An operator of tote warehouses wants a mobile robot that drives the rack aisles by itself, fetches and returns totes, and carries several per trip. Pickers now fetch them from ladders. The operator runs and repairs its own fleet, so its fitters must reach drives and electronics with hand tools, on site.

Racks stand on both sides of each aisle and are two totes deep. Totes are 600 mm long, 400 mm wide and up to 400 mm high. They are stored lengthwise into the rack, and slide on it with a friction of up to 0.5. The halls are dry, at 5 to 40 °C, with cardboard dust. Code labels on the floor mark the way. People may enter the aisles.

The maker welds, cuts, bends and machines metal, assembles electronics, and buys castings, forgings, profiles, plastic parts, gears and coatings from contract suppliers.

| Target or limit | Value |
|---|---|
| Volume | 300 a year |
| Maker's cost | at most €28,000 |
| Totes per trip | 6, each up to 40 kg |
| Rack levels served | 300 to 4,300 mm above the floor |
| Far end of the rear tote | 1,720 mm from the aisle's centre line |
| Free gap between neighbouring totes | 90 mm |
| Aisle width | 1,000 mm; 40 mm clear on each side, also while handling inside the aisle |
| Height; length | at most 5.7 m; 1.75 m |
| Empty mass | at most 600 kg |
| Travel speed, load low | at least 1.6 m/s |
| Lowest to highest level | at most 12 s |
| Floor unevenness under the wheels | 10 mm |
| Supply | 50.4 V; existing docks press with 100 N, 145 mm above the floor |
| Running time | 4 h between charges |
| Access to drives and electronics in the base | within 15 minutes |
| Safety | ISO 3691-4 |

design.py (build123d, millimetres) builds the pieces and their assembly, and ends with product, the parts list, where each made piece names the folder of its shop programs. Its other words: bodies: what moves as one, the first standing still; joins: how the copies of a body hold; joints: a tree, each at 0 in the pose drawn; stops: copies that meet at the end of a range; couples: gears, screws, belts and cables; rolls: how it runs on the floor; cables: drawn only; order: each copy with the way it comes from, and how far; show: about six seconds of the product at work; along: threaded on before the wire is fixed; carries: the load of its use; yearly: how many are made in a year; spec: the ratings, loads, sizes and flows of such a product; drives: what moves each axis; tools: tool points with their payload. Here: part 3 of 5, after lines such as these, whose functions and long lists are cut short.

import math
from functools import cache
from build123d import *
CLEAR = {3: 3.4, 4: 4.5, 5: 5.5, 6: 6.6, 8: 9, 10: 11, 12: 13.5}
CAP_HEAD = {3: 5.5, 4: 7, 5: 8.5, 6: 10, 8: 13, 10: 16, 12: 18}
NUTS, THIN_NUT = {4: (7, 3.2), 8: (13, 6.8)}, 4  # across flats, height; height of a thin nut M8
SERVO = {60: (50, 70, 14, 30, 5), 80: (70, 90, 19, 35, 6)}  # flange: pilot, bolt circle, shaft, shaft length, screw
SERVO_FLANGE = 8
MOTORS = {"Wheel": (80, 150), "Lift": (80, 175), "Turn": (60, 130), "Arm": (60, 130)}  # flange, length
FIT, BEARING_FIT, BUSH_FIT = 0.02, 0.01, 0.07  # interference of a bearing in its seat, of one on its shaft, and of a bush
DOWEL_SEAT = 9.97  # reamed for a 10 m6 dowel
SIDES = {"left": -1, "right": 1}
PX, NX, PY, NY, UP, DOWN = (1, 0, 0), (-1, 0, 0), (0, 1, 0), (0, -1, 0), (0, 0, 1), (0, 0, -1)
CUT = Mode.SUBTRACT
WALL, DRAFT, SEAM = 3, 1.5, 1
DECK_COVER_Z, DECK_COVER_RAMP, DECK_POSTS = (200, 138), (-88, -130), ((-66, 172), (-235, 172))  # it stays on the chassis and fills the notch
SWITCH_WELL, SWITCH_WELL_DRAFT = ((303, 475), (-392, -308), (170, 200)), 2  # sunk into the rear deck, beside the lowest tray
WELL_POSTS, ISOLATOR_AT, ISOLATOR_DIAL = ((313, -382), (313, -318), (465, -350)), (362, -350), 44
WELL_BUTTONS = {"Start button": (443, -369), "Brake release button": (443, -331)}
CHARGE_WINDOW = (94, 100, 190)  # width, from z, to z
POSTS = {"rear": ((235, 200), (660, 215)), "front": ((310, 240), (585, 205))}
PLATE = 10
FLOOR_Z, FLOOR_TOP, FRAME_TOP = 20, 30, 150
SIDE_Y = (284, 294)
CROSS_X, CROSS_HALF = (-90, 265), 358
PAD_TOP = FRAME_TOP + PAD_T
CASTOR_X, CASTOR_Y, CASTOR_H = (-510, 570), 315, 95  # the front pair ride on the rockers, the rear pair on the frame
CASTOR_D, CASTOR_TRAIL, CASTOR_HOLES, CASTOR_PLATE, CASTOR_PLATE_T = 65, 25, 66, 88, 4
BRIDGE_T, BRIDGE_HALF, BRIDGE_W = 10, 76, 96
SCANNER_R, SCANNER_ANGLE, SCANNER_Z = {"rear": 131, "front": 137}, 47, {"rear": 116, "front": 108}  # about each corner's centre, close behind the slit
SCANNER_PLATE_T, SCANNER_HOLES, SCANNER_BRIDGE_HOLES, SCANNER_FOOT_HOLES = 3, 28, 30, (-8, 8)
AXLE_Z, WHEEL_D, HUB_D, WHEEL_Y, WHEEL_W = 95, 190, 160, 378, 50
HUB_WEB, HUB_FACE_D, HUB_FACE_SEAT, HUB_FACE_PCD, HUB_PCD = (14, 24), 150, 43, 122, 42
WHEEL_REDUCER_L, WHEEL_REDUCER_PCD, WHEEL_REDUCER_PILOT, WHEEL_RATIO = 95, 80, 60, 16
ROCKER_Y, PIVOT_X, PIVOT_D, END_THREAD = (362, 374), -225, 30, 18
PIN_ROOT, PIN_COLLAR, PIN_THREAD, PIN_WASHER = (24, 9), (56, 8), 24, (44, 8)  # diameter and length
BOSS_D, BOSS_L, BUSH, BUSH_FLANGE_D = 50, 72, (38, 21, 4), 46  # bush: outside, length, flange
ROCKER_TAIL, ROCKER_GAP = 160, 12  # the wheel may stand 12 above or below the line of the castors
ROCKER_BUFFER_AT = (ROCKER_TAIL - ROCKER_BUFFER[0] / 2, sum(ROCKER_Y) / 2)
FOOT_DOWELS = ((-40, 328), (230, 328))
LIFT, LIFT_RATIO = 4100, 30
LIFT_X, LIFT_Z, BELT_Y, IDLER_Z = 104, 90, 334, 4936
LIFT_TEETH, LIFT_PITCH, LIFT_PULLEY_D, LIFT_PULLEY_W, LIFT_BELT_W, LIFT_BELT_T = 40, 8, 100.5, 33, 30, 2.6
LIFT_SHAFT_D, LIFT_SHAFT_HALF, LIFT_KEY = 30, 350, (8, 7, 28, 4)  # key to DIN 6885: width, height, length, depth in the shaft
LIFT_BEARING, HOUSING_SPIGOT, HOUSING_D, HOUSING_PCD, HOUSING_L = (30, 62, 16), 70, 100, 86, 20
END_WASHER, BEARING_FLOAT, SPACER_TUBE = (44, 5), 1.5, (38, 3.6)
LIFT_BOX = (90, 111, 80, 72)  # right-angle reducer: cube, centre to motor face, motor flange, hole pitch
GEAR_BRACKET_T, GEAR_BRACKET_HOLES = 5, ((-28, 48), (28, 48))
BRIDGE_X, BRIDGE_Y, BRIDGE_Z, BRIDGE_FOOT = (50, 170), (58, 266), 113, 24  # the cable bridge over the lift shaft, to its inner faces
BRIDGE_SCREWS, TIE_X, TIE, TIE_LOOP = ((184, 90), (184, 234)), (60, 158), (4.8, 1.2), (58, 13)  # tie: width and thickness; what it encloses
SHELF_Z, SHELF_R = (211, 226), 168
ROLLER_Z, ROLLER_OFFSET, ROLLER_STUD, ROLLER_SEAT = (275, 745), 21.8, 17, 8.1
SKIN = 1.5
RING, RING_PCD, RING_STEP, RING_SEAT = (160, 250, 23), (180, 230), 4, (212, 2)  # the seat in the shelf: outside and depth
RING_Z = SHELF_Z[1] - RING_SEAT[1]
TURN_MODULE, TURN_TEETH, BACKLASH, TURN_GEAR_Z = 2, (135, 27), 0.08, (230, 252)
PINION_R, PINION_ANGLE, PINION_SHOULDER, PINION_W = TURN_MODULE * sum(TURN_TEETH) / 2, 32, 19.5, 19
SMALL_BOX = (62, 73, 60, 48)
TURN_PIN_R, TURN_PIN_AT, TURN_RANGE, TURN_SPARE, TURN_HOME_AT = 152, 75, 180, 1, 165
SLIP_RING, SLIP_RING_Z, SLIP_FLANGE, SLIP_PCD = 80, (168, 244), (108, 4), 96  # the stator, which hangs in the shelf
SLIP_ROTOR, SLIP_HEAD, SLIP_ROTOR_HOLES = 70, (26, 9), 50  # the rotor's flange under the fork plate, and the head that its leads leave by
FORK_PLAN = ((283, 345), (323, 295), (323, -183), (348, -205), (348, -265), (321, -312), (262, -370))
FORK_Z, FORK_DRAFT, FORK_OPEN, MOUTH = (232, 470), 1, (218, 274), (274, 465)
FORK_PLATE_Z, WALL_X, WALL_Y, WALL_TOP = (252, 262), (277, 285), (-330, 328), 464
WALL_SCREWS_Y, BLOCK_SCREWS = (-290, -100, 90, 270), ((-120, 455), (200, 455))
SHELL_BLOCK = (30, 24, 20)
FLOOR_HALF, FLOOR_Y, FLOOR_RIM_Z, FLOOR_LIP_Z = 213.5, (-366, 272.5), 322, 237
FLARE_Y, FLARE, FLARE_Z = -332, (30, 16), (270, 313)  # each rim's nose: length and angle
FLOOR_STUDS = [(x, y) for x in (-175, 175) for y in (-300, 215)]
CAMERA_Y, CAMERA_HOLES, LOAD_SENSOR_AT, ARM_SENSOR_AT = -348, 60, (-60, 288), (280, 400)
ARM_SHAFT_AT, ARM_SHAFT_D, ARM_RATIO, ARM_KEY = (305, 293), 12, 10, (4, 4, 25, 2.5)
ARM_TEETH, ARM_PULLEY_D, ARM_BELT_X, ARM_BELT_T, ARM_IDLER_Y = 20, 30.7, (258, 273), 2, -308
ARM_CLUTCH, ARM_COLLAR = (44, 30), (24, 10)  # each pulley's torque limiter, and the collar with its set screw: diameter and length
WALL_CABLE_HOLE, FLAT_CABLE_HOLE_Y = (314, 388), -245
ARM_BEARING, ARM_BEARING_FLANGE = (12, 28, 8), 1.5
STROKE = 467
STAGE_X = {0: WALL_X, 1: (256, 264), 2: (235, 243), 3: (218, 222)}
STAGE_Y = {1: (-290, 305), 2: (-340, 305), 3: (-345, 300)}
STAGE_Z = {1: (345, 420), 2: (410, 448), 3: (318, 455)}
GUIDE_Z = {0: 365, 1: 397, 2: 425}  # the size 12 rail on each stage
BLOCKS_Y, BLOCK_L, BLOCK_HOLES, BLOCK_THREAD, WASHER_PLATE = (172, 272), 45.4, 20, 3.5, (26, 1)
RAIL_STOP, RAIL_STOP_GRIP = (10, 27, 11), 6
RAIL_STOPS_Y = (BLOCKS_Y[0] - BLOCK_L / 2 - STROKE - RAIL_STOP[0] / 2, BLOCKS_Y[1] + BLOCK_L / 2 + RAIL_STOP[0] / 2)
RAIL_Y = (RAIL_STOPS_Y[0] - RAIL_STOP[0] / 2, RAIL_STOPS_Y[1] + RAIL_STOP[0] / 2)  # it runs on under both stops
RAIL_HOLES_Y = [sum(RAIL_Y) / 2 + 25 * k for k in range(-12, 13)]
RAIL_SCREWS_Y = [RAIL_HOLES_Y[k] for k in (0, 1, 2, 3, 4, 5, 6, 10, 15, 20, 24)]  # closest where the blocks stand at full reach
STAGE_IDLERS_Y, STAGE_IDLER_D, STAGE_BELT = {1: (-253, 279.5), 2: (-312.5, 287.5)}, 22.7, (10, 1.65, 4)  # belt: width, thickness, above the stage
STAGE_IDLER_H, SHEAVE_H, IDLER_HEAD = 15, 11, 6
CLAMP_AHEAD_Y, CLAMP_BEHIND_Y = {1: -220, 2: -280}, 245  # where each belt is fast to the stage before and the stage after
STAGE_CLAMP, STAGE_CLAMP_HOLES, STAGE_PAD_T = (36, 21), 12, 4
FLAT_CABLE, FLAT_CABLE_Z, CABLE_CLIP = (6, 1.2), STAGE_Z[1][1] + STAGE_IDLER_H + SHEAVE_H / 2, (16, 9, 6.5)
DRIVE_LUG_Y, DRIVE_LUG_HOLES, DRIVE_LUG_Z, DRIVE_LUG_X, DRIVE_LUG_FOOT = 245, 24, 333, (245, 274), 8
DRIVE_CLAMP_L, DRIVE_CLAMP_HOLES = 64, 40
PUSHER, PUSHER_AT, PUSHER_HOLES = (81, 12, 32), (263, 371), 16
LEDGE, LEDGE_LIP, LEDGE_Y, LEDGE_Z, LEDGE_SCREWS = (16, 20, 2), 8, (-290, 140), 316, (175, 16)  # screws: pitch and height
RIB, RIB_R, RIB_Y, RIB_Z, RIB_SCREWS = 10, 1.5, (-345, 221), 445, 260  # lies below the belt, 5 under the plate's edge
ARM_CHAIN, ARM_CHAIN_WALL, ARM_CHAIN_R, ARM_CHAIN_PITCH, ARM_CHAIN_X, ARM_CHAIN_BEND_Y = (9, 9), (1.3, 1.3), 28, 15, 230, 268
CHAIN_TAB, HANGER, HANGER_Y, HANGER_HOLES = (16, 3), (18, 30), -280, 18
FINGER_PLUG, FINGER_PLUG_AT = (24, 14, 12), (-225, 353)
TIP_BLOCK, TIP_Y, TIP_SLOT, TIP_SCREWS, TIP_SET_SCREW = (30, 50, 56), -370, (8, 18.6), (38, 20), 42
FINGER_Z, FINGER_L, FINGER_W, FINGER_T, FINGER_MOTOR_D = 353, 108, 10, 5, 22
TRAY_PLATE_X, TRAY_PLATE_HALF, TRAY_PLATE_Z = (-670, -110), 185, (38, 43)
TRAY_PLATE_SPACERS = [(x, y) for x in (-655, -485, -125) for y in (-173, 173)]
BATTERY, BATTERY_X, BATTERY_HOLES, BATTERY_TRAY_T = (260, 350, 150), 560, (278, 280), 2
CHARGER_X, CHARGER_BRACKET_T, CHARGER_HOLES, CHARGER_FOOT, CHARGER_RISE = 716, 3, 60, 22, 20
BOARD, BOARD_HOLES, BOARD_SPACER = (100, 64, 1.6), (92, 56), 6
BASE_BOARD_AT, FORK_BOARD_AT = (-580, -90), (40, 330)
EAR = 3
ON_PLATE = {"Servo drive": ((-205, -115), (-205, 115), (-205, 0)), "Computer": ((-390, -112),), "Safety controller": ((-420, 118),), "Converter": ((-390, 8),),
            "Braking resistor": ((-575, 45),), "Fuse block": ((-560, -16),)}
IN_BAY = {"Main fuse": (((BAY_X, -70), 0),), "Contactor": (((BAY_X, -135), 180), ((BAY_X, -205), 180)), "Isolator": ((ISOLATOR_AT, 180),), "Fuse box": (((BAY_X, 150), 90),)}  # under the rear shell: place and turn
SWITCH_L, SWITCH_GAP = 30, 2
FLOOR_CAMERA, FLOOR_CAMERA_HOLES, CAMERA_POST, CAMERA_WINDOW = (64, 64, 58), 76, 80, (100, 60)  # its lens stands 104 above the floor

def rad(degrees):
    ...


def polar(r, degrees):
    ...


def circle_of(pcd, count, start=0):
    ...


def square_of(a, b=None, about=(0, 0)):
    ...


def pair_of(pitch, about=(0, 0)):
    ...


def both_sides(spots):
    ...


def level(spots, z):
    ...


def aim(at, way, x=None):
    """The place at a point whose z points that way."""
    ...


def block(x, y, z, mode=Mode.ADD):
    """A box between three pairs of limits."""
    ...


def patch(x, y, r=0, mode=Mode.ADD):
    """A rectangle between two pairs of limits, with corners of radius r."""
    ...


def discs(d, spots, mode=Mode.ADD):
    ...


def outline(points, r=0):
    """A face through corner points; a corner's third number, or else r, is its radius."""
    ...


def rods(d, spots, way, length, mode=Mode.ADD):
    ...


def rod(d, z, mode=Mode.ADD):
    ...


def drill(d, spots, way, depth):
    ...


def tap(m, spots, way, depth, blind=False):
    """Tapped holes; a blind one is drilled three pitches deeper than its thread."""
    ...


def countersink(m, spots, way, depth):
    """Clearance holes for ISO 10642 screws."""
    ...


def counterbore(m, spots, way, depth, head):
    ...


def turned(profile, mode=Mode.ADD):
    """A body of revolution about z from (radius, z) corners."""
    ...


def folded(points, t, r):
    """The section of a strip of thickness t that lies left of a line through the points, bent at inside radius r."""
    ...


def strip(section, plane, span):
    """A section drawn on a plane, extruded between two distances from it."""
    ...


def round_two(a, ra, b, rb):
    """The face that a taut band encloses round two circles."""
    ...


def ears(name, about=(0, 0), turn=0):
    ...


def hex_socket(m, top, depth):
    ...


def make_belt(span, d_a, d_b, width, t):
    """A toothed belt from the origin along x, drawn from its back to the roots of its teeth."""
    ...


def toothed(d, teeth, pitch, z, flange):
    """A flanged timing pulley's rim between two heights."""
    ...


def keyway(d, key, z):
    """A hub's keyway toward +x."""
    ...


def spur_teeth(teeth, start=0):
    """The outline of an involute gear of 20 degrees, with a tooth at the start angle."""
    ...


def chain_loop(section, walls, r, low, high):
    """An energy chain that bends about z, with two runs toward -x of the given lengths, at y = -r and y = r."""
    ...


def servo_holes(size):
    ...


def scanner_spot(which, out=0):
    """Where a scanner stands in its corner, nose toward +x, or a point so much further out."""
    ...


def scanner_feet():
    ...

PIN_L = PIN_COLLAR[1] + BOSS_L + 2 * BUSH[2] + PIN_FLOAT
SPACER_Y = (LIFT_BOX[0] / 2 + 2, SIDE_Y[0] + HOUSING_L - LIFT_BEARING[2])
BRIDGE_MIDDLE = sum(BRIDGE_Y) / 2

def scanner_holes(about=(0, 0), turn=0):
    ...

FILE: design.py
# ================================================================ Fork turn
def make_slewing_inner():
    bore, outside, height = RING
    race = (bore + outside) / 4
    with BuildPart() as part:
        turned([(bore / 2, 0), (race, 0), (race, 7), (race + 4, 11), (race, 15), (race, height - RING_STEP), (bore / 2, height - RING_STEP)])
        drill(6, level(circle_of(RING_PCD[0], 6), 0), UP, 14)
    return part.part


def make_slewing_outer():
    bore, outside, height = RING
    race = (bore + outside) / 4 + 0.06
    with BuildPart() as part:
        turned([(race, RING_STEP), (outside / 2, RING_STEP), (outside / 2, height), (race, height), (race, 15), (race + 4, 11), (race, 7)])
        drill(6, level(circle_of(RING_PCD[1], 8, 22.5), height), DOWN, 14)
    return part.part


def slip_ring_holes(about=(0, 0)):
    return [(about[0] + x, about[1] + y) for x, y in circle_of(SLIP_PCD, 4)]


def make_slip_ring():
    """The stator. Its flange lies on the shelf at z = 0, and gives sideways, so that the slewing ring alone centres the fork."""
    low, top = (z - SHELF_Z[1] for z in SLIP_RING_Z)
    with BuildPart() as part:
        rod(SLIP_RING, (low, top - 0.1))
        rod(SLIP_FLANGE[0], (0, SLIP_FLANGE[1]))
        rod(40.1, (low + 4, top), CUT)
        rod(50.1, (low + 10, top - 10), CUT)
        drill(CLEAR[4], level(slip_ring_holes(), 0), UP, SLIP_FLANGE[1])
    return part.part


def make_slip_ring_rotor():
    """Its flange lies under the fork plate at z = 0, and its head stands in the plate's slot."""
    low, top = (z - FORK_PLATE_Z[0] for z in SLIP_RING_Z)
    with BuildPart() as part:
        rod(40, (low + 4.1, top))
        rod(50, (low + 10.1, top - 10.1))
        rod(SLIP_ROTOR, (top, 0))
        rod(SLIP_HEAD[0], (0, SLIP_HEAD[1]))
        drill(4, level(pair_of(SLIP_ROTOR_HOLES), 0), DOWN, 7)
    return part.part


def turn_gear_profile():
    height, seat, tip = TURN_GEAR_Z[1] - TURN_GEAR_Z[0], RING_Z + RING[2] - TURN_GEAR_Z[0], TURN_MODULE * (TURN_TEETH[0] / 2 + 1)
    r = RING[1] / 2 + 0.02
    return [(r, 0.5), (r + 0.5, 0), (tip, 0), (tip, height), (106, height), (106, seat), (r, seat)]


def make_turn_gear():
    """Centred on the slewing ring, and clamped between it and the fork plate."""
    height = TURN_GEAR_Z[1] - TURN_GEAR_Z[0]
    with BuildPart() as part:
        extrude(spur_teeth(TURN_TEETH[0]), height, dir=UP)
        turned(turn_gear_profile(), Mode.INTERSECT)
        drill(CLEAR[6], level(circle_of(RING_PCD[1], 8, 22.5), height), DOWN, 6)
    return part.part


def make_turn_pinion():
    """Its bore has a flat, as the reducer's shaft."""
    with BuildPart() as part:
        extrude(spur_teeth(TURN_TEETH[1], PINION_ANGLE + 90), PINION_W, dir=UP)
        with BuildSketch():
            Circle(7 - FIT)
            patch((5.5, 8), (-8, 8), mode=CUT)
        extrude(amount=PINION_W, mode=CUT)
    return part.part


# ================================================================ Fork
def fork_mound(inset, foot):
    """The fork shell's outer shape from the height foot up, or with inset = WALL the tool that it is drawn over."""
    low, top = FORK_Z
    corners = [*FORK_PLAN[::-1], *[(-x, y) for x, y in FORK_PLAN]]
    with BuildPart() as part:
        with BuildSketch(Plane.XY.offset(foot)):
            add(outline(corners, 22))
            if grow := (low - foot) * math.tan(rad(FORK_DRAFT)) - inset:
                offset(amount=grow, mode=Mode.REPLACE)
        extrude(amount=top - inset - foot, taper=FORK_DRAFT)
        fillet(part.faces().sort_by()[-1].edges(), 9 - inset)
    return part.part


def fork_opening():
    half, back = FORK_OPEN
    return outline(square_of(2 * half, back + 400, (0, (back - 400) / 2)), 4.5)


def fork_mouth():
    half, top = MOUTH
    return Plane.XZ * outline(square_of(2 * half, top - FORK_Z[0] + 20, (0, (top + FORK_Z[0] - 20) / 2)), 4.5)


def make_fork_shell():
    outer, inner = fork_mound(0, FORK_Z[0]), fork_mound(WALL, FORK_Z[0] - 15)
    with BuildPart() as part:
        add(outer)
        add(inner, mode=CUT)
        extrude(Pos(0, 0, MOUTH[1] - 5) * fork_opening(), 20, mode=CUT)
        extrude(Pos(0, -300, 0) * fork_mouth(), 100, dir=NY, mode=CUT)
    return part.part


def make_shell_block():
    """Bonded under the shell's top; its tapped face lies on the wall at z = 0"""
    with BuildPart() as part:
        extrude(outline(square_of(*SHELL_BLOCK[:2])), SHELL_BLOCK[2])
        tap(5, [(0, 0, 0)], UP, SHELL_BLOCK[2])
    return part.part


def arm_reducer_holes():
    return square_of(SMALL_BOX[3] - 16, about=(0, ARM_SHAFT_AT[0]))


def wall_screws(side):
    return [(side * sum(WALL_X) / 2, y) for y in WALL_SCREWS_Y]


def make_fork_plate():
    """The cables from the slip ring lie in its slots, under the floor"""
    t, half = FORK_PLATE_Z[1] - FORK_PLATE_Z[0], WALL_X[1] + 7
    with BuildPart() as part:
        with BuildSketch():
            add(outline([(half, WALL_Y[0] + 5), (half, WALL_Y[1] - 8), (half - 16, 337), (16 - half, 337), (-half, WALL_Y[1] - 8), (-half, WALL_Y[0] + 5), (35 - half, -360), (half - 35, -360)]))
            add(round_two((0, 0), 14, (0, 170), 14), mode=CUT)
            add(outline([(-14, 150), (14, 150), (100, 225), (100, 318), (55, 318), (55, 250), (-14, 200)], 8), mode=CUT)
            for s in SIDES.values():
                patch((s * 25, s * 145), (-290, -175), 20, CUT)
                patch((s * 180, s * 250), (-255, 170), 20, CUT)
        extrude(amount=t)
        countersink(6, level(circle_of(RING_PCD[1], 8, 22.5), t), DOWN, t)
        drill(CLEAR[5], level(wall_screws(-1) + wall_screws(1) + arm_reducer_holes(), 0), UP, t)
        drill(CLEAR[4], level(FLOOR_STUDS, 0), UP, t)
        countersink(3, level(pair_of(CAMERA_HOLES, (0, CAMERA_Y)), t), DOWN, t)
        countersink(4, level(pair_of(SLIP_ROTOR_HOLES), t), DOWN, t)
        tap(3, level(pair_of(26, LOAD_SENSOR_AT), 0), UP, t)
        drill(DOWEL_SEAT, level([polar(TURN_PIN_R, TURN_PIN_AT)], 0), UP, t)
    return part.part


def clamp_holes(y, stage):
    """The screws of a stage belt's clamp, in y and z."""
    return pair_of(STAGE_CLAMP_HOLES, (y, STAGE_Z[stage][1] + STAGE_BELT[2] - 5.5))


def rail_holes(stage):
    """The screws of a stage's rail and its two stops."""
    return [(y, GUIDE_Z[stage]) for y in RAIL_SCREWS_Y] + stop_holes(stage)


def stop_holes(stage):
    return [(y, GUIDE_Z[stage] + s * BLOCK_HOLES / 2) for y in RAIL_STOPS_Y for s in (-1, 1)]


def block_holes(stage):
    """The screws of the blocks on which a stage rides."""
    return [p for y in BLOCKS_Y for p in square_of(BLOCK_HOLES, about=(y, GUIDE_Z[stage - 1]))]


def make_fork_wall():
    """Drawn in y and z: the arm's fixed stage"""
    t, (front, back), low = WALL_X[1] - WALL_X[0], WALL_Y, FORK_PLATE_Z[1]
    with BuildPart() as part:
        with BuildSketch():
            add(outline([(front, low), (back, low), (back, 320), (back - 14, WALL_TOP - 6), (back - 30, WALL_TOP), (front + 16, WALL_TOP), (front, WALL_TOP - 16)]))
            discs(ARM_BEARING[1] - FIT, [ARM_SHAFT_AT], CUT)
            discs(CLEAR[5], BLOCK_SCREWS, CUT)
            patch((-230, -50), (285, 340), 15, CUT)
            patch((130, 262), (285, 340), 15, CUT)
            add(round_two(WALL_CABLE_HOLE, 8, (back + 5, WALL_CABLE_HOLE[1]), 8), mode=CUT)
            discs(14, [(FLAT_CABLE_HOLE_Y, FLAT_CABLE_Z)], CUT)
        extrude(amount=t)
        tap(3, level(rail_holes(0) + clamp_holes(CLAMP_AHEAD_Y[1], 1) + square_of(*BOARD_HOLES, FORK_BOARD_AT), 0), UP, t)
        drill(ROLLER_SEAT, [(ARM_IDLER_Y, ARM_SHAFT_AT[1], 0)], UP, t)
        drill(CLEAR[8], level([ARM_SENSOR_AT], 0), UP, t)
        tap(5, [(y, low, t / 2) for y in WALL_SCREWS_Y], PY, 12, blind=True)
    return part.part


def make_fork_floor():
    """Folded up into two guide rims with flared noses and a back wall, and down into a front lip."""
    (front, back), z, half = FLOOR_Y, FORK_PLATE_Z[1], FLOOR_HALF
    with BuildPart() as part:
        strip(folded([(front + SKIN, FLOOR_LIP_Z), (front + SKIN, z), (back, z), (back, FORK_Z[1] - 2)], SKIN, 3), Plane.YZ, (6 - half, half - 6))
        strip(folded([(-half, FLOOR_RIM_Z), (-half, z), (half, z), (half, FLOOR_RIM_Z)], SKIN, 3), Plane.XZ, (12 - back, -FLARE_Y - 2))
        ahead, aside = polar(*FLARE)
        for s in SIDES.values():
            line = [(s * (half - SKIN), FLARE_Y + 6), (s * (half - SKIN), FLARE_Y), (s * (half - SKIN + aside), FLARE_Y - ahead)]
            strip(folded(line[::s], SKIN, 3), Plane.XY, FLARE_Z)
        block((-36, 36), (front, front + SKIN), (FLOOR_LIP_Z, FORK_PLATE_Z[0] - 3), CUT)  # for the depth camera
        drill(9, [(LOAD_SENSOR_AT[0], back, z + 22)], NY, SKIN)  # for the load sensor
        drill(4, level(FLOOR_STUDS, z), UP, SKIN)
    return part.part


def make_floor_stud():
    with BuildPart() as part:
        rod(4, (0, 16))
    return part.part


def make_depth_camera():
    with BuildPart() as part:
        with BuildSketch(Plane.XZ):
            RectangleRounded(80, 19, 3)
        extrude(amount=11, both=True)
        rods(9, [(x, -11, -2) for x in (-24, 0, 24)], PY, 1, CUT)
        drill(3, level(pair_of(CAMERA_HOLES), 9.5), DOWN, 8)
    return part.part


def make_load_sensor():
    with BuildPart() as part:
        extrude(outline(square_of(34, 14), 2), EAR)
        extrude(outline(square_of(16, 14), 1), 27)
        rods(7, [(0, -7, 22)], NY, 2)
        drill(CLEAR[3], level(pair_of(26), 0), UP, EAR)
    return part.part


# ================================================================ Arm drive
ARM_HUB = (ARM_BELT_X[0] - 1.5 - ARM_CLUTCH[1] - ARM_COLLAR[1], ARM_BELT_X[0] - 1.5)
ARM_SHAFT_HALF = WALL_X[1]
ARM_KEYS_X = [s * (ARM_HUB[0] + 14) for s in (-1, 0, 1)]


def make_arm_shaft():
    """Along z, with a keyway toward +x for each pulley and for the reducer."""
    width, _, length, depth = ARM_KEY
    r = ARM_SHAFT_D / 2
    with BuildPart() as part:
        rod(ARM_SHAFT_D, (-ARM_SHAFT_HALF, ARM_SHAFT_HALF))
        with BuildSketch(Plane.YZ.offset(r - depth)):
            with Locations(*[(0, z) for z in ARM_KEYS_X]):
                SlotOverall(length, width, rotation=90)
        extrude(amount=depth, mode=CUT)
    return part.part


def make_arm_pulley():
    """From the end of its collar outward; the keyway and the set screw over it lie toward +x. Its torque limiter lets go at 6 N m, which is 377 N in
    this side's belt of 780 N and 252 N in the first stage's of 520 N, and drops in again in step. Hub and pulley are drawn as one"""
    hub, (collar, length) = ARM_HUB[1] - ARM_HUB[0], ARM_COLLAR
    with BuildPart() as part:
        toothed(ARM_PULLEY_D, ARM_TEETH, 5, (hub, hub + 18), 2)
        rod(collar, (0, hub))
        rod(ARM_CLUTCH[0], (length, hub - 2))
        rod(ARM_SHAFT_D, (0, hub + 18), CUT)
        keyway(ARM_SHAFT_D, ARM_KEY, (0, hub + 18))
        drill(4, [(ARM_SHAFT_D / 2, 0, length / 2)], PX, 6)
    return part.part


def make_arm_idler_stud():
    """Its shoulder lies on the wall at z = 0; a key in its end turns it to tension the belt, and a nut locks it. The eccentric is drawn centred"""
    with BuildPart() as part:
        turned([(0, -ROLLER_STUD), (4, -ROLLER_STUD), (4, 0), (7, 0), (7, 2.4), (5, 2.4), (5, 20.6), (7, 20.6), (7, 23), (0, 23)])
        hex_socket(6, 5 - ROLLER_STUD, 5)
    return part.part


def make_arm_idler():
    with BuildPart() as part:
        toothed(ARM_PULLEY_D, ARM_TEETH, 5, (2.5, 20.5), 2)
        rod(10.1, (0, 23), CUT)
    return part.part


ARM_BELT_TOP = ARM_SHAFT_AT[1] + ARM_PULLEY_D / 2 + ARM_BELT_T


def make_drive_lug():
    """Hangs from the first stage and lies on the drive belt's back; drawn about its middle in y."""
    (x0, x1), face = DRIVE_LUG_X, STAGE_X[1][0]
    with BuildPart() as part:
        strip(outline([(x0, ARM_BELT_TOP), (x1, ARM_BELT_TOP), (x1, ARM_BELT_TOP + DRIVE_LUG_FOOT), (face, ARM_BELT_TOP + DRIVE_LUG_FOOT), (face, DRIVE_LUG_Z + 7), (x0, DRIVE_LUG_Z + 7)]), Plane.XZ, (-DRIVE_CLAMP_L / 2, DRIVE_CLAMP_L / 2))
        counterbore(4, [(x0, s * DRIVE_LUG_HOLES / 2, DRIVE_LUG_Z) for s in (-1, 1)], PX, face - x0, 6)
        tap(4, [(x0 + 6, s * DRIVE_CLAMP_HOLES / 2, ARM_BELT_TOP) for s in (-1, 1)], UP, 10, blind=True)
    return part.part


def make_clamp_plate(length, heel, jaw, belt, tooth, m, pitch):
    """A toothed clamping plate: its heel lies at z = 0 round the screws, its jaw toward +y presses the belt's teeth."""
    teeth = length // tooth
    with BuildPart() as part:
        block((-length / 2, length / 2), (-heel / 2, heel / 2 + jaw), (0, belt + 3))
        block((-length / 2, length / 2), (heel / 2, heel / 2 + jaw), (0, belt), CUT)
        rods(0.6 * tooth, [(tooth * (k - (teeth - 1) / 2), heel / 2, belt) for k in range(teeth)], PY, jaw, CUT)
        countersink(m, level(pair_of(pitch), belt + 3), DOWN, belt + 3)
    return part.part


# ================================================================ Telescopic arms, drawn in y and z
FLAT_CABLE_OFF = WALL_X[0] - sum(STAGE_X[1]) / 2 - (STAGE_IDLER_D + FLAT_CABLE[1]) / 2
ARM_CHAIN_Z = LEDGE_Z + LEDGE[2] + ARM_CHAIN[0] / 2 + ARM_CHAIN_R  # the middle of its bend
ARM_CHAIN_TOP = ARM_CHAIN_Z + ARM_CHAIN_R + ARM_CHAIN[0] / 2
# Its runs at full reach, from the bend to the tab on the ledge and to the end link under the hanger.
ARM_CHAIN_RUNS = (ARM_CHAIN_BEND_Y - sum(LEDGE_Y) / 2 - CHAIN_TAB[0] / 2, ARM_CHAIN_BEND_Y - HANGER_Y - STROKE - CHAIN_TAB[0] / 2 - ARM_CHAIN_PITCH)


def stage_plate(stage, corners, taps):
    """A stage with the screws of its blocks, its tapped holes by thread, and its idlers' screws in the upper edge."""
    t = STAGE_X[stage][1] - STAGE_X[stage][0]
    with BuildPart() as part:
        extrude(outline(corners, 3), t)
        drill(CLEAR[3], level(block_holes(stage), 0), UP, t)
        for m, spots in taps.items():
            tap(m, level(spots, 0), UP, t)
        if stage in STAGE_IDLERS_Y:
            tap(5, [(y, STAGE_Z[stage][1], t / 2) for y in STAGE_IDLERS_Y[stage]], NY, 12, blind=True)
        if stage == 2:
            tap(3, [(y, z, t / 2) for y, z in hanger_screws()], PY, 9, blind=True)
        if stage == 3:
            drill(CLEAR[4], level(tip_screws(), 0), UP, t)
            drill(CLEAR[5], level(pusher_screws(), 0), UP, t)
    return part.part


def tip_screws():
    return [(TIP_Y + TIP_SCREWS[0], FINGER_Z + s * TIP_SCREWS[1]) for s in (-1, 1)]


def pusher_screws():
    return [(PUSHER_AT[0], PUSHER_AT[1] + s * PUSHER_HOLES / 2) for s in (-1, 1)]


def hanger_screws():
    return pair_of(HANGER_HOLES, (HANGER_Y, STAGE_Z[2][0]))


def ledge_screws():
    return [(sum(LEDGE_Y) / 2 + k * LEDGE_SCREWS[0], LEDGE_Z + LEDGE_SCREWS[1]) for k in (-1, 0, 1)]


def rib_screws():
    return [(sum(RIB_Y) / 2 + k * RIB_SCREWS, RIB_Z) for k in (-1, 0, 1)]


def make_first_stage():
    """A slim nose carries the rail's end 38 ahead of the plate, so that the blocks stand 100 apart"""
    (front, back), (low, top), post = STAGE_Y[1], STAGE_Z[1], STAGE_Z[2][1] + 8
    (near, far), (under, over) = (CLAMP_AHEAD_Y[2] + s * 11 for s in (-1, 1)), (GUIDE_Z[1] + s * 16 for s in (-1, 1))
    tab = [(DRIVE_LUG_Y + y, z) for y, z in ((-32, low), (-22, DRIVE_LUG_Z - 9), (22, DRIVE_LUG_Z - 9), (32, low))]
    corners = [(RAIL_Y[0], under), (front, under), (front, low), *tab, (back, low), (back, top), (far, top), (far, post), (near, post), (near, over), (RAIL_Y[0], over)]
    return stage_plate(1, corners, {3: rail_holes(1) + clamp_holes(CLAMP_AHEAD_Y[2], 2), 4: pair_of(DRIVE_LUG_HOLES, (DRIVE_LUG_Y, DRIVE_LUG_Z))})


def make_second_stage():
    (front, back), (low, top), heel = STAGE_Y[2], STAGE_Z[2], GUIDE_Z[1] - 16
    corners = [(front, low), (BLOCKS_Y[0] - 50, low), (BLOCKS_Y[0] - 25, heel), (back, heel), (back, top), (front, top)]
    return stage_plate(2, corners, {3: rail_holes(2) + clamp_holes(CLAMP_BEHIND_Y, 1)})


def make_third_stage():
    (front, back), (low, top) = STAGE_Y[3], STAGE_Z[3]
    return stage_plate(3, [(front, low), (back, low), (back, top), (front, top)], {3: clamp_holes(CLAMP_BEHIND_Y, 2) + ledge_screws() + rib_screws() + [FINGER_PLUG_AT]})


def make_guide_rail():
    """Size 12 miniature profile rail along x, about the fork's axis."""
    with BuildPart() as part:
        block(RAIL_Y, (-6, 6), (0, 8))
        for s in (-1, 1):
            block(RAIL_Y, (s * 5, s * 6), (4.5, 6.5), CUT)
        drill(3.5, [(y, 0, 0) for y in RAIL_HOLES_Y], UP, 8)
        drill(6, [(y, 0, 8) for y in RAIL_HOLES_Y], DOWN, 4.5)
    return part.part


def make_guide_block():
    half = BLOCK_L / 2
    with BuildPart() as part:
        block((-half, half), (-13.5, 13.5), (3, 13))
        block((-half, half), (-6.05, 6.05), (3, 8.05), CUT)
        for s in (-1, 1):
            block((-half, half), (s * 5.05, s * 6.05), (4.55, 6.45))
        drill(3, level(square_of(BLOCK_HOLES), 13), DOWN, BLOCK_THREAD)
    return part.part


def make_washer_plate():
    """Lies under a block's four screws, which then stop 0.5 short of their holes' floors"""
    with BuildPart() as part:
        with BuildSketch():
            RectangleRounded(WASHER_PLATE[0] + 2, WASHER_PLATE[0], 2)
            discs(CLEAR[3], square_of(BLOCK_HOLES), CUT)
        extrude(amount=WASHER_PLATE[1])
    return part.part


def make_rail_stop():
    """Straddles the rail, so that the block meets its pad head on."""
    length, width, height = RAIL_STOP
    with BuildPart() as part:
        block((-length / 2, length / 2), (-width / 2, width / 2), (0, height))
        block((-length / 2, length / 2), (-6.1, 6.1), (0, 8.1), CUT)
        for d, depth in ((CLEAR[3], height), (CAP_HEAD[3] + 0.4, height - RAIL_STOP_GRIP)):
            drill(d, [(0, s * BLOCK_HOLES / 2, height) for s in (-1, 1)], DOWN, depth)
    return part.part


def flanged_wheel(low, top):
    """A wheel of the stage idlers' size on a bush, which an M5 screw clamps to its seat at z = 0."""
    r = STAGE_IDLER_D / 2
    with BuildPart() as part:
        turned([(2.6, 0), (6, 0), (6, low), (r + 2, low), (r + 2, low + 0.7), (r, low + 0.7), (r, top - 0.7), (r + 2, top - 0.7), (r + 2, top), (4.5, top), (4.5, top - IDLER_HEAD), (2.6, top - IDLER_HEAD)])
    return part.part


def make_stage_idler():
    """Its eccentric bush is turned to tension the belt before the screw is tightened. Wheel and bush are drawn as one, and centred"""
    return flanged_wheel(STAGE_BELT[2] - 1, STAGE_IDLER_H)


def make_cable_sheave():
    """Stands on the first stage's rear idler. The flat cable is reeved round it like the belt, and so stays taut. Wheel and bush are drawn as one"""
    return flanged_wheel(1, SHEAVE_H)


def make_cable_clip():
    """Sticks to a plate at z = 0, and grips the flat cable in line with the sheave's rim"""
    (length, width, height), (wide, thick) = CABLE_CLIP, FLAT_CABLE
    with BuildPart() as part:
        block((-length / 2, length / 2), (-width / 2, width / 2), (0, height))
        block((-length / 2, length / 2), (-wide / 2, wide / 2), (FLAT_CABLE_OFF - thick / 2, FLAT_CABLE_OFF + thick / 2), CUT)
    return part.part


def make_belt_pad():
    """Its screws lie on the x axis"""
    length, height = STAGE_CLAMP
    with BuildPart() as part:
        with BuildSketch():
            patch((-length / 2, length / 2), (-5.5, height - 5.5), 1)
        extrude(amount=STAGE_PAD_T)
        drill(CLEAR[3], level(pair_of(STAGE_CLAMP_HOLES), 0), UP, STAGE_PAD_T)
    return part.part


def ledge_section():
    width, height, t = LEDGE
    return outline([(0, 0, 0), (width, 0, 3), (width, LEDGE_LIP, 0.8), (width - t, LEDGE_LIP, 0.8), (width - t, t, 1), (t, t, 0), (t, height, 0), (0, height, 0)])


def make_cable_ledge():
    """The energy chain's trough: along z, about its middle, with its back on the plate at x = 0."""
    (pitch, height), t = LEDGE_SCREWS, LEDGE[2]
    with BuildPart() as part:
        extrude(ledge_section(), (LEDGE_Y[1] - LEDGE_Y[0]) / 2, both=True)
        countersink(3, [(t, height, k * pitch) for k in (-1, 0, 1)], NX, t)
        drill(CLEAR[3], [(ARM_CHAIN_X - STAGE_X[3][1], 0, 0)], PY, t)
    return part.part


def make_stage_rib():
    """Stiffens the third stage's upper edge: along z, about its middle."""
    with BuildPart() as part:
        extrude(outline(square_of(RIB), RIB_R), (RIB_Y[1] - RIB_Y[0]) / 2, both=True)
        countersink(3, [(RIB / 2, 0, k * RIB_SCREWS) for k in (-1, 0, 1)], NX, RIB)
    return part.part


def make_chain_hanger():
    """Hangs under the second stage, about the chain's end screw; the stage lies toward +x."""
    (width, length), height, outer = HANGER, STAGE_Z[2][0] - ARM_CHAIN_TOP, STAGE_X[2][1] - ARM_CHAIN_X
    with BuildPart() as part:
        block((outer - width, outer), (-length / 2, length / 2), (0, height))
        drill(CLEAR[3], [(sum(STAGE_X[2]) / 2 - ARM_CHAIN_X, s * HANGER_HOLES / 2, 0) for s in (-1, 1)], UP, height)
        countersink(3, [(0, 0, height)], DOWN, height)
    return part.part


def make_arm_chain():
    """About its bend."""
    (height, width), (low, high), (tab, thick), r = ARM_CHAIN, ARM_CHAIN_RUNS, CHAIN_TAB, ARM_CHAIN_R
    joints = [Pos(-x, s * r) * Rot(0, 0, 90 * s) for s, run in ((-1, low), (1, high)) for x in range(0, int(run) - 3, ARM_CHAIN_PITCH)]
    with BuildPart() as part:
        chain_loop(ARM_CHAIN, ARM_CHAIN_WALL, r, low, high)
        with Locations(*joints, *[Rot(0, 0, a) * Pos(r, 0) for a in range(-60, 61, 30)]):
            with Locations((-height / 2, 0), (height / 2, 0)):
                Box(4, 3, width, mode=CUT)
        block((-low - tab, -low), (-r - height / 2, thick - r - height / 2), (-width / 2, width / 2))
        drill(3, [ARM_CHAIN_TAP], PY, thick)
    return part.part


ARM_CHAIN_TAP = (-ARM_CHAIN_RUNS[0] - CHAIN_TAB[0] / 2, -ARM_CHAIN_R - ARM_CHAIN[0] / 2, 0)


def make_arm_chain_end():
    """The last link, about its screw, with its top at z = 0 and the chain toward +y."""
    (height, width), (floor, side), (tab, thick) = ARM_CHAIN, ARM_CHAIN_WALL, CHAIN_TAB
    link = (tab / 2, tab / 2 + ARM_CHAIN_PITCH)
    with BuildPart() as part:
        block((-width / 2, width / 2), link, (-height, 0))
        block((side - width / 2, width / 2 - side), link, (floor - height, -floor), CUT)
        block((-width / 2, width / 2), (-tab / 2, tab / 2), (-thick, 0))
        drill(3, [(0, 0, 0)], DOWN, thick)
    return part.part


def make_finger_plug():
    """Joins the flat cable to the motor's lead; it lies on the third stage at z = 0, about its screw."""
    length, width, height = FINGER_PLUG
    with BuildPart() as part:
        extrude(outline(square_of(length, width), 2), height)
        for s in (-1, 1):
            block((s * (length / 2 - 4), s * length / 2), (-4, 4), (4, height - 2), CUT)
        counterbore(3, [(0, 0, height)], DOWN, height, 3.5)
    return part.part


def make_pusher():
    """Its tapped end lies on the third stage at z = 0."""
    length, thick, height = PUSHER
    with BuildPart() as part:
        strip(outline([(-height / 2, 0, 0), (height / 2, 0, 0), (height / 2, length), (-height / 2, length)], 5), Plane.YZ, (-thick / 2, thick / 2))
        tap(5, [(0, s * PUSHER_HOLES / 2, 0) for s in (-1, 1)], UP, 14, blind=True)
    return part.part


def make_tip_block():
    """About the finger's axis, with its front at y = 0 and its slot toward -x. The finger's shaft runs in both cheeks, which take its pull."""
    width, length, height = TIP_BLOCK
    with BuildPart() as part:
        extrude(Plane.YZ * outline(square_of(length, height, (length / 2, 0)), 4), width / 2, both=True)
        block((-width / 2, width / 2 - 4), TIP_SLOT, (-height, height), CUT)
        drill(6.05, [(0, 0, 0)], PY, length)
        drill(FINGER_MOTOR_D + 0.2, [(0, length, 0)], NY, length - TIP_SLOT[1] - 4)
        tap(4, [(-width / 2, TIP_SCREWS[0], s * TIP_SCREWS[1]) for s in (-1, 1)], PX, 10, blind=True)
        for s in (-1, 1):
            tap(4, [(0, TIP_SET_SCREW, s * height / 2)], (0, 0, -s), height / 2 - 9)
    return part.part


def make_finger():
    """About its axis, pointing to +x; its set screw bears on the shaft's flat from +y."""
    with BuildPart() as part:
        with BuildSketch() as blade:
            Circle(9.5)
            with Locations((FINGER_L / 2, 0)):
                SlotOverall(FINGER_L, FINGER_T)
            fillet(blade.vertices().filter_by_position(Axis.X, 5, 15), 4)
        extrude(amount=FINGER_W)
        drill(6.02, [(0, 0, 0)], UP, FINGER_W)
        tap(3, [(0, 9.5, FINGER_W / 2)], NY, 7.5)
    return part.part


def make_finger_motor():
    """Its face lies at z = 0, the shaft's bore toward +z."""
    with BuildPart() as part:
        rod(FINGER_MOTOR_D, (-66, 0))
        rod(19, (-78, -66))
        rod(6.1, (-15, 0), CUT)
    return part.part


def make_finger_shaft():
    reach = TIP_SLOT[1] + 3
    with BuildPart() as part:
        rod(6, (-14.9, reach))
        block((-3, 3), (2.5, 3), (5, 13), CUT)
    return part.part


def make_stage_belt(stage):
    front, back = STAGE_IDLERS_Y[stage]
    return make_belt(back - front, STAGE_IDLER_D, STAGE_IDLER_D, *STAGE_BELT[:2])


# ================================================================ Assembly: where each copy stands, what it moves with, and when it goes in
PLACES, BODIES, JOINS, JOINTS, STOPS, COUPLES, DRIVES, SCREWS = {}, {"base": []}, [], [], [], [], [], {}
# Every screw and stud is set with medium threadlocker, which the joins leave out
SCREW_KINDS = {"Cap screw": "ISO4762", "Button screw": "ISO7380", "Sunk screw": "ISO10642", "Set screw": "ISO4026"}


class Group:
    """Copies that go together in this order, on one body and in one frame unless a step says otherwise."""

    def __init__(self, name, body, frame=Location()):
        self.name, self.body, self.frame, self.steps = name, body, frame, []

    def stand(self, piece, places, body=None):
        first = len(PLACES.setdefault(piece, []))
        PLACES[piece] += [self.frame * place for place in places]
        names = [f"{piece}-{k + 1}" for k in range(first, len(PLACES[piece]))]
        BODIES.setdefault(body or self.body, []).extend(names)
        return names

    def step(self, names, way=None, travel=0, **words):
        self.steps.append({"put": names, **({"from": [round(v, 4) for v in way], "travel": travel} if way else {}), **words})
        return names

    def put(self, piece, place, way=None, travel=0, body=None, **words):
        """One copy, or a list of copies that don't touch."""
        names = self.step(self.stand(piece, place if isinstance(place, list) else [place], body), way, travel, **words)
        return names if isinstance(place, list) else names[0]

    def unit(self, parts, way=None, travel=0):
        """The parts of one bought unit: piece, place, body."""
        return self.step([self.stand(piece, [place], body)[0] for piece, place, body in parts], way, travel)

    def screw(self, kind, m, length, spots, way, travel=0, body=None):
        piece = f"{kind} screw M{m}x{length}"
        SCREWS[piece] = f"{SCREW_KINDS[piece.rsplit(' ', 1)[0]]} M{m}x{length}"
        return self.put(piece, [aim(p, way) for p in spots], way, travel or length + 2, body)

    def take(self, group, way=None, travel=0, **words):
        self.steps.append({"group": group.name, "steps": group.steps})
        self.step(["@" + group.name], way, travel, **words)


def join(how, copies, *others):
    JOINS.extend([a, b, how] for a in ([copies] if isinstance(copies, str) else copies) for b in others)


def joint(name, kind, on, at, axis, **words):
    JOINTS.append({"name": name, "type": kind, "on": on, "moves": name, "at": [round(v, 3) for v in at], "axis": list(axis), **words})


def on(place, spots):
    """Points of a piece as it stands at a place."""
    return [tuple((place * Pos(*p)).position) for p in spots]


def z_of(place, sign=1):
    return tuple(sign * round(v, 6) for v in Plane(place).z_dir)


def in_xz(side, span):
    """The place of a plate that is drawn in x and z."""
    return aim((0, max(side * y for y in span), 0), NY, PX)


def in_yz(side, span):
    """The place of a plate that is drawn in y and z."""
    return aim((min(side * x for x in span), 0, 0), PX, PY)


def sided(side, low, high):
    """The place of a piece that is drawn for the right side and turned over for the left."""
    return Pos(0, 0, low) if side > 0 else Pos(0, 0, high) * Rot(180, 0, 0)


def beside(side, spots, z):
    return [(x, side * y, z) for x, y in spots]


MOTOR_FACES = {}

def gear_motor(name, kind, body, moves, ratio, reducer, output, place, face):
    """A servo on its reducer. face is the place of the motor's flange, with the shaft along z."""
    size, _ = MOTORS[kind]
    group, rotor, back = Group(f"{name} drive", body), f"{name} rotor", z_of(face, -1)
    case, pinion, out = group.unit([(reducer, place, body), (f"{kind} reducer input", face, rotor), (output, place, moves)])
    motor = group.unit([(f"{kind} motor", face, body), (f"{kind} rotor", face, rotor)], back, 40)
    group.screw("Cap", SERVO[size][4], 20, on(face, level(servo_holes(size), -SERVO_FLANGE)), back, MOTORS[kind][1] + 20)
    join("press", pinion, motor[1])  # the reducer's own keyed hub clamps the motor's shaft
    joint(rotor, "hinge", body, face.position, z_of(face))
    COUPLES.append({"follows": rotor, "drive": moves, "ratio": ratio, "between": [pinion, out], "unit": True})
    MOTOR_FACES[name] = face
    return group, motor, out


def bearing(group, kind, place, inner_on, outer_on, way, travel):
    return group.unit([(f"{kind} bearing inner ring", place, inner_on), (f"{kind} bearing outer ring", place, outer_on)], way, travel)


def box_unit(group, name, places, way, length):
    group.put(name, places, way, 70)
    group.screw("Cap", 4, length, [p for place in places for p in on(place, level(ears(name), EAR))], way)


def proximity_switch(group, piece, place, plate):
    """It is set between two nuts; plate gives how far the two faces of its holder lie behind its sensing face."""
    ahead, back = z_of(place), z_of(place, -1)
    group.put(piece, place, back, plate[1] + 2)
    group.put("Thin nut M8x1", place * Pos(0, 0, -plate[0]), ahead, plate[0] + 1)
    group.put("Thin nut M8x1", place * Pos(0, 0, -plate[1] - THIN_NUT), back, SWITCH_L - plate[1] + 2)


def end_washer(group, name, body, place):
    """Washer and screw on the end of a shaft or pin."""
    end = Group(name, body)
    end.put("End washer", place)
    end.screw("Button", 8, 20, on(place, [(0, 0, END_WASHER[1])]), z_of(place))
    group.take(end, z_of(place), 100)


def io_board(group, place):
    way, holes = z_of(place), square_of(*BOARD_HOLES)
    group.put("Board spacer", [place * Pos(*p) for p in holes], way, 10)
    group.put("IO board", place * Pos(0, 0, BOARD_SPACER), way, 20)
    group.screw("Cap", 3, 6, on(place, level(holes, BOARD_SPACER + BOARD[2])), way)


ENDS = {"rear": Location(), "front": Rot(0, 0, 180)}
robot = Group("robot", "base")


def fit_castor(end, name, x, body):
    swivel, wheel, at = f"{end} {name} castor", f"{end} {name} castor wheel", Pos(x, SIDES[name] * CASTOR_Y, 0)
    axle = at * aim((CASTOR_TRAIL, 0, CASTOR_D / 2), PY)
    tyre = robot.unit([("Castor plate", at, body), ("Castor fork", at, swivel), ("Castor wheel", axle, wheel)], DOWN, 100)[2]
    robot.screw("Cap", 8, 12, on(at, level(square_of(CASTOR_HOLES), CASTOR_H - CASTOR_PLATE_T)), DOWN, 90, body)
    joint(swivel, "hinge", body, (x, SIDES[name] * CASTOR_Y, 79), UP, holds_by="load")
    joint(wheel, "hinge", swivel, axle.position, PY)
    WHEELS.append([wheel, tyre])


def fit_chassis():
    floor = robot.put("Floor plate", Pos(0, 0, FLOOR_Z))
    crosses = robot.put("Cross plate", [in_yz(1, (x,)) for x in CROSS_X], UP, 20)
    join("weld", crosses, floor)
    for side in SIDES.values():
        plate = robot.put("Side plate", in_xz(side, SIDE_Y), UP, 130)
        join("weld", plate, floor, *crosses)
        pad = robot.put("Mast pad", sided(side, FRAME_TOP, PAD_TOP), UP, 20)
        join("weld", pad, plate, *crosses)
        join("weld", robot.put("Castor bridge", Pos(CASTOR_X[1], side * CASTOR_Y, FLOOR_TOP), UP, 120), floor)
        join("press", robot.put("Mast dowel", [Pos(*p) for p in beside(side, FOOT_DOWELS, FRAME_TOP)], UP, 20), pad)
    for which, frame in ENDS.items():
        join("weld", robot.put(f"{which.title()} post", [frame * Pos(x, y, FLOOR_Z) for x, y in both_sides(POSTS[which])], UP, 200), floor)
    for name, side in SIDES.items():
        out, inward = (0, side, 0), (0, -side, 0)
        robot.put("Pivot pin", aim((PIVOT_X, side * SIDE_Y[1], AXLE_Z), out, PX), out, PIN_ROOT[1] + 2)
        robot.put("Pin washer", aim((PIVOT_X, side * SIDE_Y[0], AXLE_Z), inward), inward, 10)
        robot.screw("Cap", 12, 30, [(PIVOT_X, side * (SIDE_Y[0] - PIN_WASHER[1]), AXLE_Z)], inward)
        fit_castor("rear", name, CASTOR_X[1], "base")


def fit_lift_drive():
    """Gives the two pulleys."""
    cube, neck, _, pitch = LIFT_BOX
    centre, along = aim((LIFT_X, 0, LIFT_Z), PY, PX), lambda y, side=1: aim((LIFT_X, side * y, LIFT_Z), (0, side, 0), PX)
    key = lambda y: aim((LIFT_X + LIFT_SHAFT_D / 2 - LIFT_KEY[3], y, LIFT_Z), PX, PY)
    drive, motor, _ = gear_motor("lift", "Lift", "base", "lift shaft", LIFT_RATIO, "Lift reducer", "Lift reducer output", centre, aim((LIFT_X + neck, 0, LIFT_Z), NX, UP))
    foot = Pos(LIFT_X, cube / 2, FLOOR_TOP)
    drive.put("Reducer bracket", foot, PY, 20)
    drive.screw("Cap", 6, 16, [(x, cube / 2 + GEAR_BRACKET_T, z) for x, z in square_of(pitch, about=(LIFT_X, LIFT_Z))[2:]], PY)
    robot.take(drive, UP, 140)
    robot.screw("Cap", 8, 14, on(foot, level(GEAR_BRACKET_HOLES, GEAR_BRACKET_T)), UP, 130)
    keyed = Group("keyed lift shaft", "lift shaft")
    shaft = keyed.put("Lift shaft", centre)
    join("press", keyed.put("Lift key", key(0), PX, 10), shaft)
    robot.take(keyed, PY, 2 * LIFT_SHAFT_HALF + 100)
    joint("lift shaft", "hinge", "base", centre.position, PY)
    pulleys = {}
    for side in SIDES.values():
        out, face = (0, side, 0), SIDE_Y[0] + HOUSING_L
        robot.put("Shaft spacer", along(SPACER_Y[0], side), out, 390, "lift shaft")
        robot.put("Bearing housing", along(SIDE_Y[0], side), out, 150)
        robot.screw("Cap", 6, 20, on(along(face, side), level(circle_of(HOUSING_PCD, 4, 45), 0)), out, 140)
        inner, _ = bearing(robot, "Lift", along(SPACER_Y[1], side), "lift shaft", "base", out, 150)
        join("press", inner, shaft)
        robot.put("Shaft sleeve", along(face, side), out, 130, "lift shaft")
        join("press", robot.put("Lift key", key(side * BELT_Y), PX, 10, "lift shaft"), shaft)
        pulleys[side] = robot.put("Lift pulley", along(BELT_Y, side), out, 120, "lift shaft")
        end_washer(robot, f"shaft end {side:+}", "lift shaft", along(BELT_Y + LIFT_PULLEY_W / 2, side))
        bridge = robot.put("Cable bridge", Pos(0, side * BRIDGE_MIDDLE, FLOOR_TOP), UP, 130)
        robot.screw("Cap", 4, 8, beside(side, BRIDGE_SCREWS, FLOOR_TOP + SKIN), UP)
        join("tie", robot.put("Cable tie", [Pos(x, side * (BRIDGE_Y[0] + TIE_LOOP[0] / 2), BRIDGE_Z) for x in TIE_X], in_place="tied"), bridge)
    DRIVES.append({"joint": "lift", "by": motor, "rated": 1690, "peak": 3000, "speed": 530, "brake": True})  # the current is held to what the belts bear
    return pulleys


def fit_wheel(name, side):
    rocker, wheel, out = f"{name} rocker", f"{name} wheel", (0, side, 0)
    along = lambda x, y, sign=1: aim((x, side * y, AXLE_Z), (0, side * sign, 0), PX)
    buffer = robot.put("Rocker buffer", Pos(*beside(side, [ROCKER_BUFFER_AT], FLOOR_TOP)[0]), UP, 15)
    group, boss_y = Group(rocker, rocker), SIDE_Y[1] + PIN_COLLAR[1] + BUSH[2]
    arm = group.put("Rocker arm", in_xz(side, ROCKER_Y))
    boss = group.put("Rocker boss", along(PIVOT_X, boss_y), (0, -side, 0), 20)
    seat = group.put("Castor seat", Pos(CASTOR_X[0], side * CASTOR_Y, 0) * sided(side, CASTOR_H, CASTOR_H + PLATE), (0, -side, 0), 10)
    join("weld", [boss, seat], arm)
    for y, sign in ((boss_y, 1), (boss_y + BOSS_L, -1)):
        join("press", group.put("Bush", along(PIVOT_X, y, sign), (0, -side * sign, 0), 25), boss)
    face = along(0, ROCKER_Y[0])
    drive, motor, _ = gear_motor(wheel, "Wheel", rocker, wheel, side * WHEEL_RATIO, "Wheel reducer", "Wheel reducer output", face, along(0, ROCKER_Y[0] - WHEEL_REDUCER_L) * Rot(0, 0, 180))
    group.take(drive, (0, -side, 0), 40)
    group.screw("Cap", 6, 20, on(along(0, ROCKER_Y[1]), level(circle_of(WHEEL_REDUCER_PCD, 6, 30), 0)), out)
    robot.take(group, out, 330)
    end_washer(robot, f"{name} pin end", "base", along(PIVOT_X, SIDE_Y[1] + PIN_L))
    fit_castor("front", name, CASTOR_X[0], rocker)
    tyred, hub_at = Group(wheel, wheel), along(0, WHEEL_Y)
    hub = tyred.put("Wheel hub", hub_at)
    tyre = tyred.put("Tyre", hub_at, out, 55)
    join("glue", tyre, hub)  # the tread is cast onto the primed rim by a wheel maker
    robot.take(tyred, out, 70)
    robot.screw("Cap", 6, 20, on(hub_at, level(circle_of(HUB_PCD, 6), HUB_WEB[1])), out, 50, wheel)
    robot.put("Hub face", hub_at * Pos(0, 0, HUB_FACE_SEAT), out, 20, wheel)
    robot.screw("Cap", 5, 12, on(hub_at, level(circle_of(HUB_FACE_PCD, 4, 45), HUB_FACE_SEAT + 3.5)), out, 22, wheel)
    swing = round(math.degrees(ROCKER_GAP / (ROCKER_TAIL - PIVOT_X)), 2)
    joint(rocker, "hinge", "base", (PIVOT_X, side * ROCKER_Y[0], AXLE_Z), PY, range=[-swing, swing], holds_by="load")
    joint(wheel, "hinge", rocker, hub_at.position, PY)
    STOPS.extend([{"joint": rocker, "at": -swing, "between": [arm, f"Mast pad-{1 + (side > 0)}"]}, {"joint": rocker, "at": swing, "between": [arm, buffer]}])
    WHEELS.insert(side > 0, [wheel, tyre])
    DRIVES.append({"joint": wheel, "by": motor, "rated": 36, "peak": 100, "speed": 1086, "brake": True})


def fit_electrics():
    posts = both_sides([(0, FLOOR_CAMERA_HOLES / 2)])
    robot.put("Camera post", [Pos(*p) for p in level(posts, FLOOR_TOP)], UP, 140)
    robot.put("Floor camera", Pos(0, 0, FLOOR_TOP + CAMERA_POST), UP, 70)
    robot.screw("Cap", 4, 10, level(posts, FLOOR_TOP + CAMERA_POST + EAR), UP, 70)
    middle = sum(CHARGE_WINDOW[1:]) / 2
    robot.put("Charger bracket", Pos(CHARGER_X, 0, FLOOR_TOP), UP, 20)
    robot.screw("Cap", 6, 12, level(both_sides([(CHARGER_X + CHARGER_FOOT, CHARGER_HOLES / 2)]), FLOOR_TOP + CHARGER_BRACKET_T), UP)
    robot.put("Charging block", aim((CHARGER_X + CHARGER_BRACKET_T, 0, middle), PX, PY), PX, 50)
    robot.screw("Cap", 5, 12, level(both_sides([(CHARGER_X, CHARGER_HOLES / 2)]), middle + CHARGER_RISE), NX)
    robot.put("Battery tray", Pos(BATTERY_X, 0, FLOOR_TOP), UP, 200)
    robot.put("Battery", Pos(BATTERY_X, 0, FLOOR_TOP + BATTERY_TRAY_T), UP, 200)
    robot.screw("Cap", 6, 12, level(square_of(*BATTERY_HOLES, (BATTERY_X, 0)), FLOOR_TOP + BATTERY_TRAY_T + EAR), UP, 190)
    for name, places in IN_BAY.items():
        box_unit(robot, name, [Pos(*spot, FLOOR_TOP) * Rot(0, 0, turn) for spot, turn in places], UP, 10)
    well, sole = Group("switch well", "base"), SWITCH_WELL[2][0]
    well.put("Switch well", Pos(0, 0, sole))
    for name, spot in WELL_BUTTONS.items():
        well.put(name, Pos(*spot, sole + WALL), UP, 65)
        well.put("Panel nut", Pos(*spot, sole - 5), DOWN, 35)
    robot.put("Well post", [Pos(*p) for p in level(WELL_POSTS, FLOOR_TOP)], UP, 10)
    robot.take(well, UP, 70)
    robot.screw("Cap", 4, 10, level(WELL_POSTS, sole + WALL), UP, 45)
    robot.put("Plate spacer", [Pos(x, y, FLOOR_TOP) for x, y in TRAY_PLATE_SPACERS], UP, 12)
    plate, (low, top) = Group("electronics", "base"), TRAY_PLATE_Z
    plate.put("Electronics plate", Pos(0, 0, low))
    for name, spots in ON_PLATE.items():
        box_unit(plate, name, [Pos(x, y, top) for x, y in spots], UP, 8)
    io_board(plate, Pos(*BASE_BOARD_AT, top))
    robot.take(plate, UP, 150)
    robot.screw("Cap", 5, 10, level(TRAY_PLATE_SPACERS, top), UP)
    for side in SIDES.values():
        holes, top = pair_of(SCANNER_BRIDGE_HOLES, (CASTOR_X[1], side * CASTOR_Y)), SCANNER_Z["rear"]
        robot.put("Plate spacer", [Pos(*p) for p in level(holes, CASTOR_H + BRIDGE_T)], UP, 12)
        for which, frame in ENDS.items():
            group, (x, y) = Group(f"{which} scanner {side:+}", "base"), scanner_spot(which)
            place = frame * Pos(x, side * y, 0) * Rot(0, 0, side * SCANNER_ANGLE)
            if which == "rear":
                group.put("Scanner plate", Pos(CASTOR_X[1], side * CASTOR_Y, 0) * sided(side, top - SCANNER_PLATE_T, top))
            else:
                group.put("Scanner bracket", place * Pos(0, 0, FLOOR_TOP))
            group.put("Scanner", place * Pos(0, 0, SCANNER_Z[which]), UP, 10)
            group.screw("Cap", 3, 8, on(place, level(scanner_holes(), SCANNER_Z[which] - SCANNER_PLATE_T)), DOWN)
            robot.take(group, UP, 130)
        robot.screw("Button", 5, 8, level(holes, top), UP)
    robot.screw("Sunk", 4, 16, level(scanner_feet(), FLOOR_Z), DOWN)
    for name, spot, z in zip(("Long deck post", "Short deck post"), DECK_POSTS, (FLOOR_TOP, TRAY_PLATE_Z[1])):
        robot.put(name, [Pos(*p) for p in level(both_sides([spot]), z)], UP, 10)
    robot.put("Deck cover", Location(), UP, 80)
    robot.screw("Button", 5, 8, [p for spot, z in zip(DECK_POSTS, DECK_COVER_Z) for p in level(both_sides([spot]), z + SKIN)], UP)
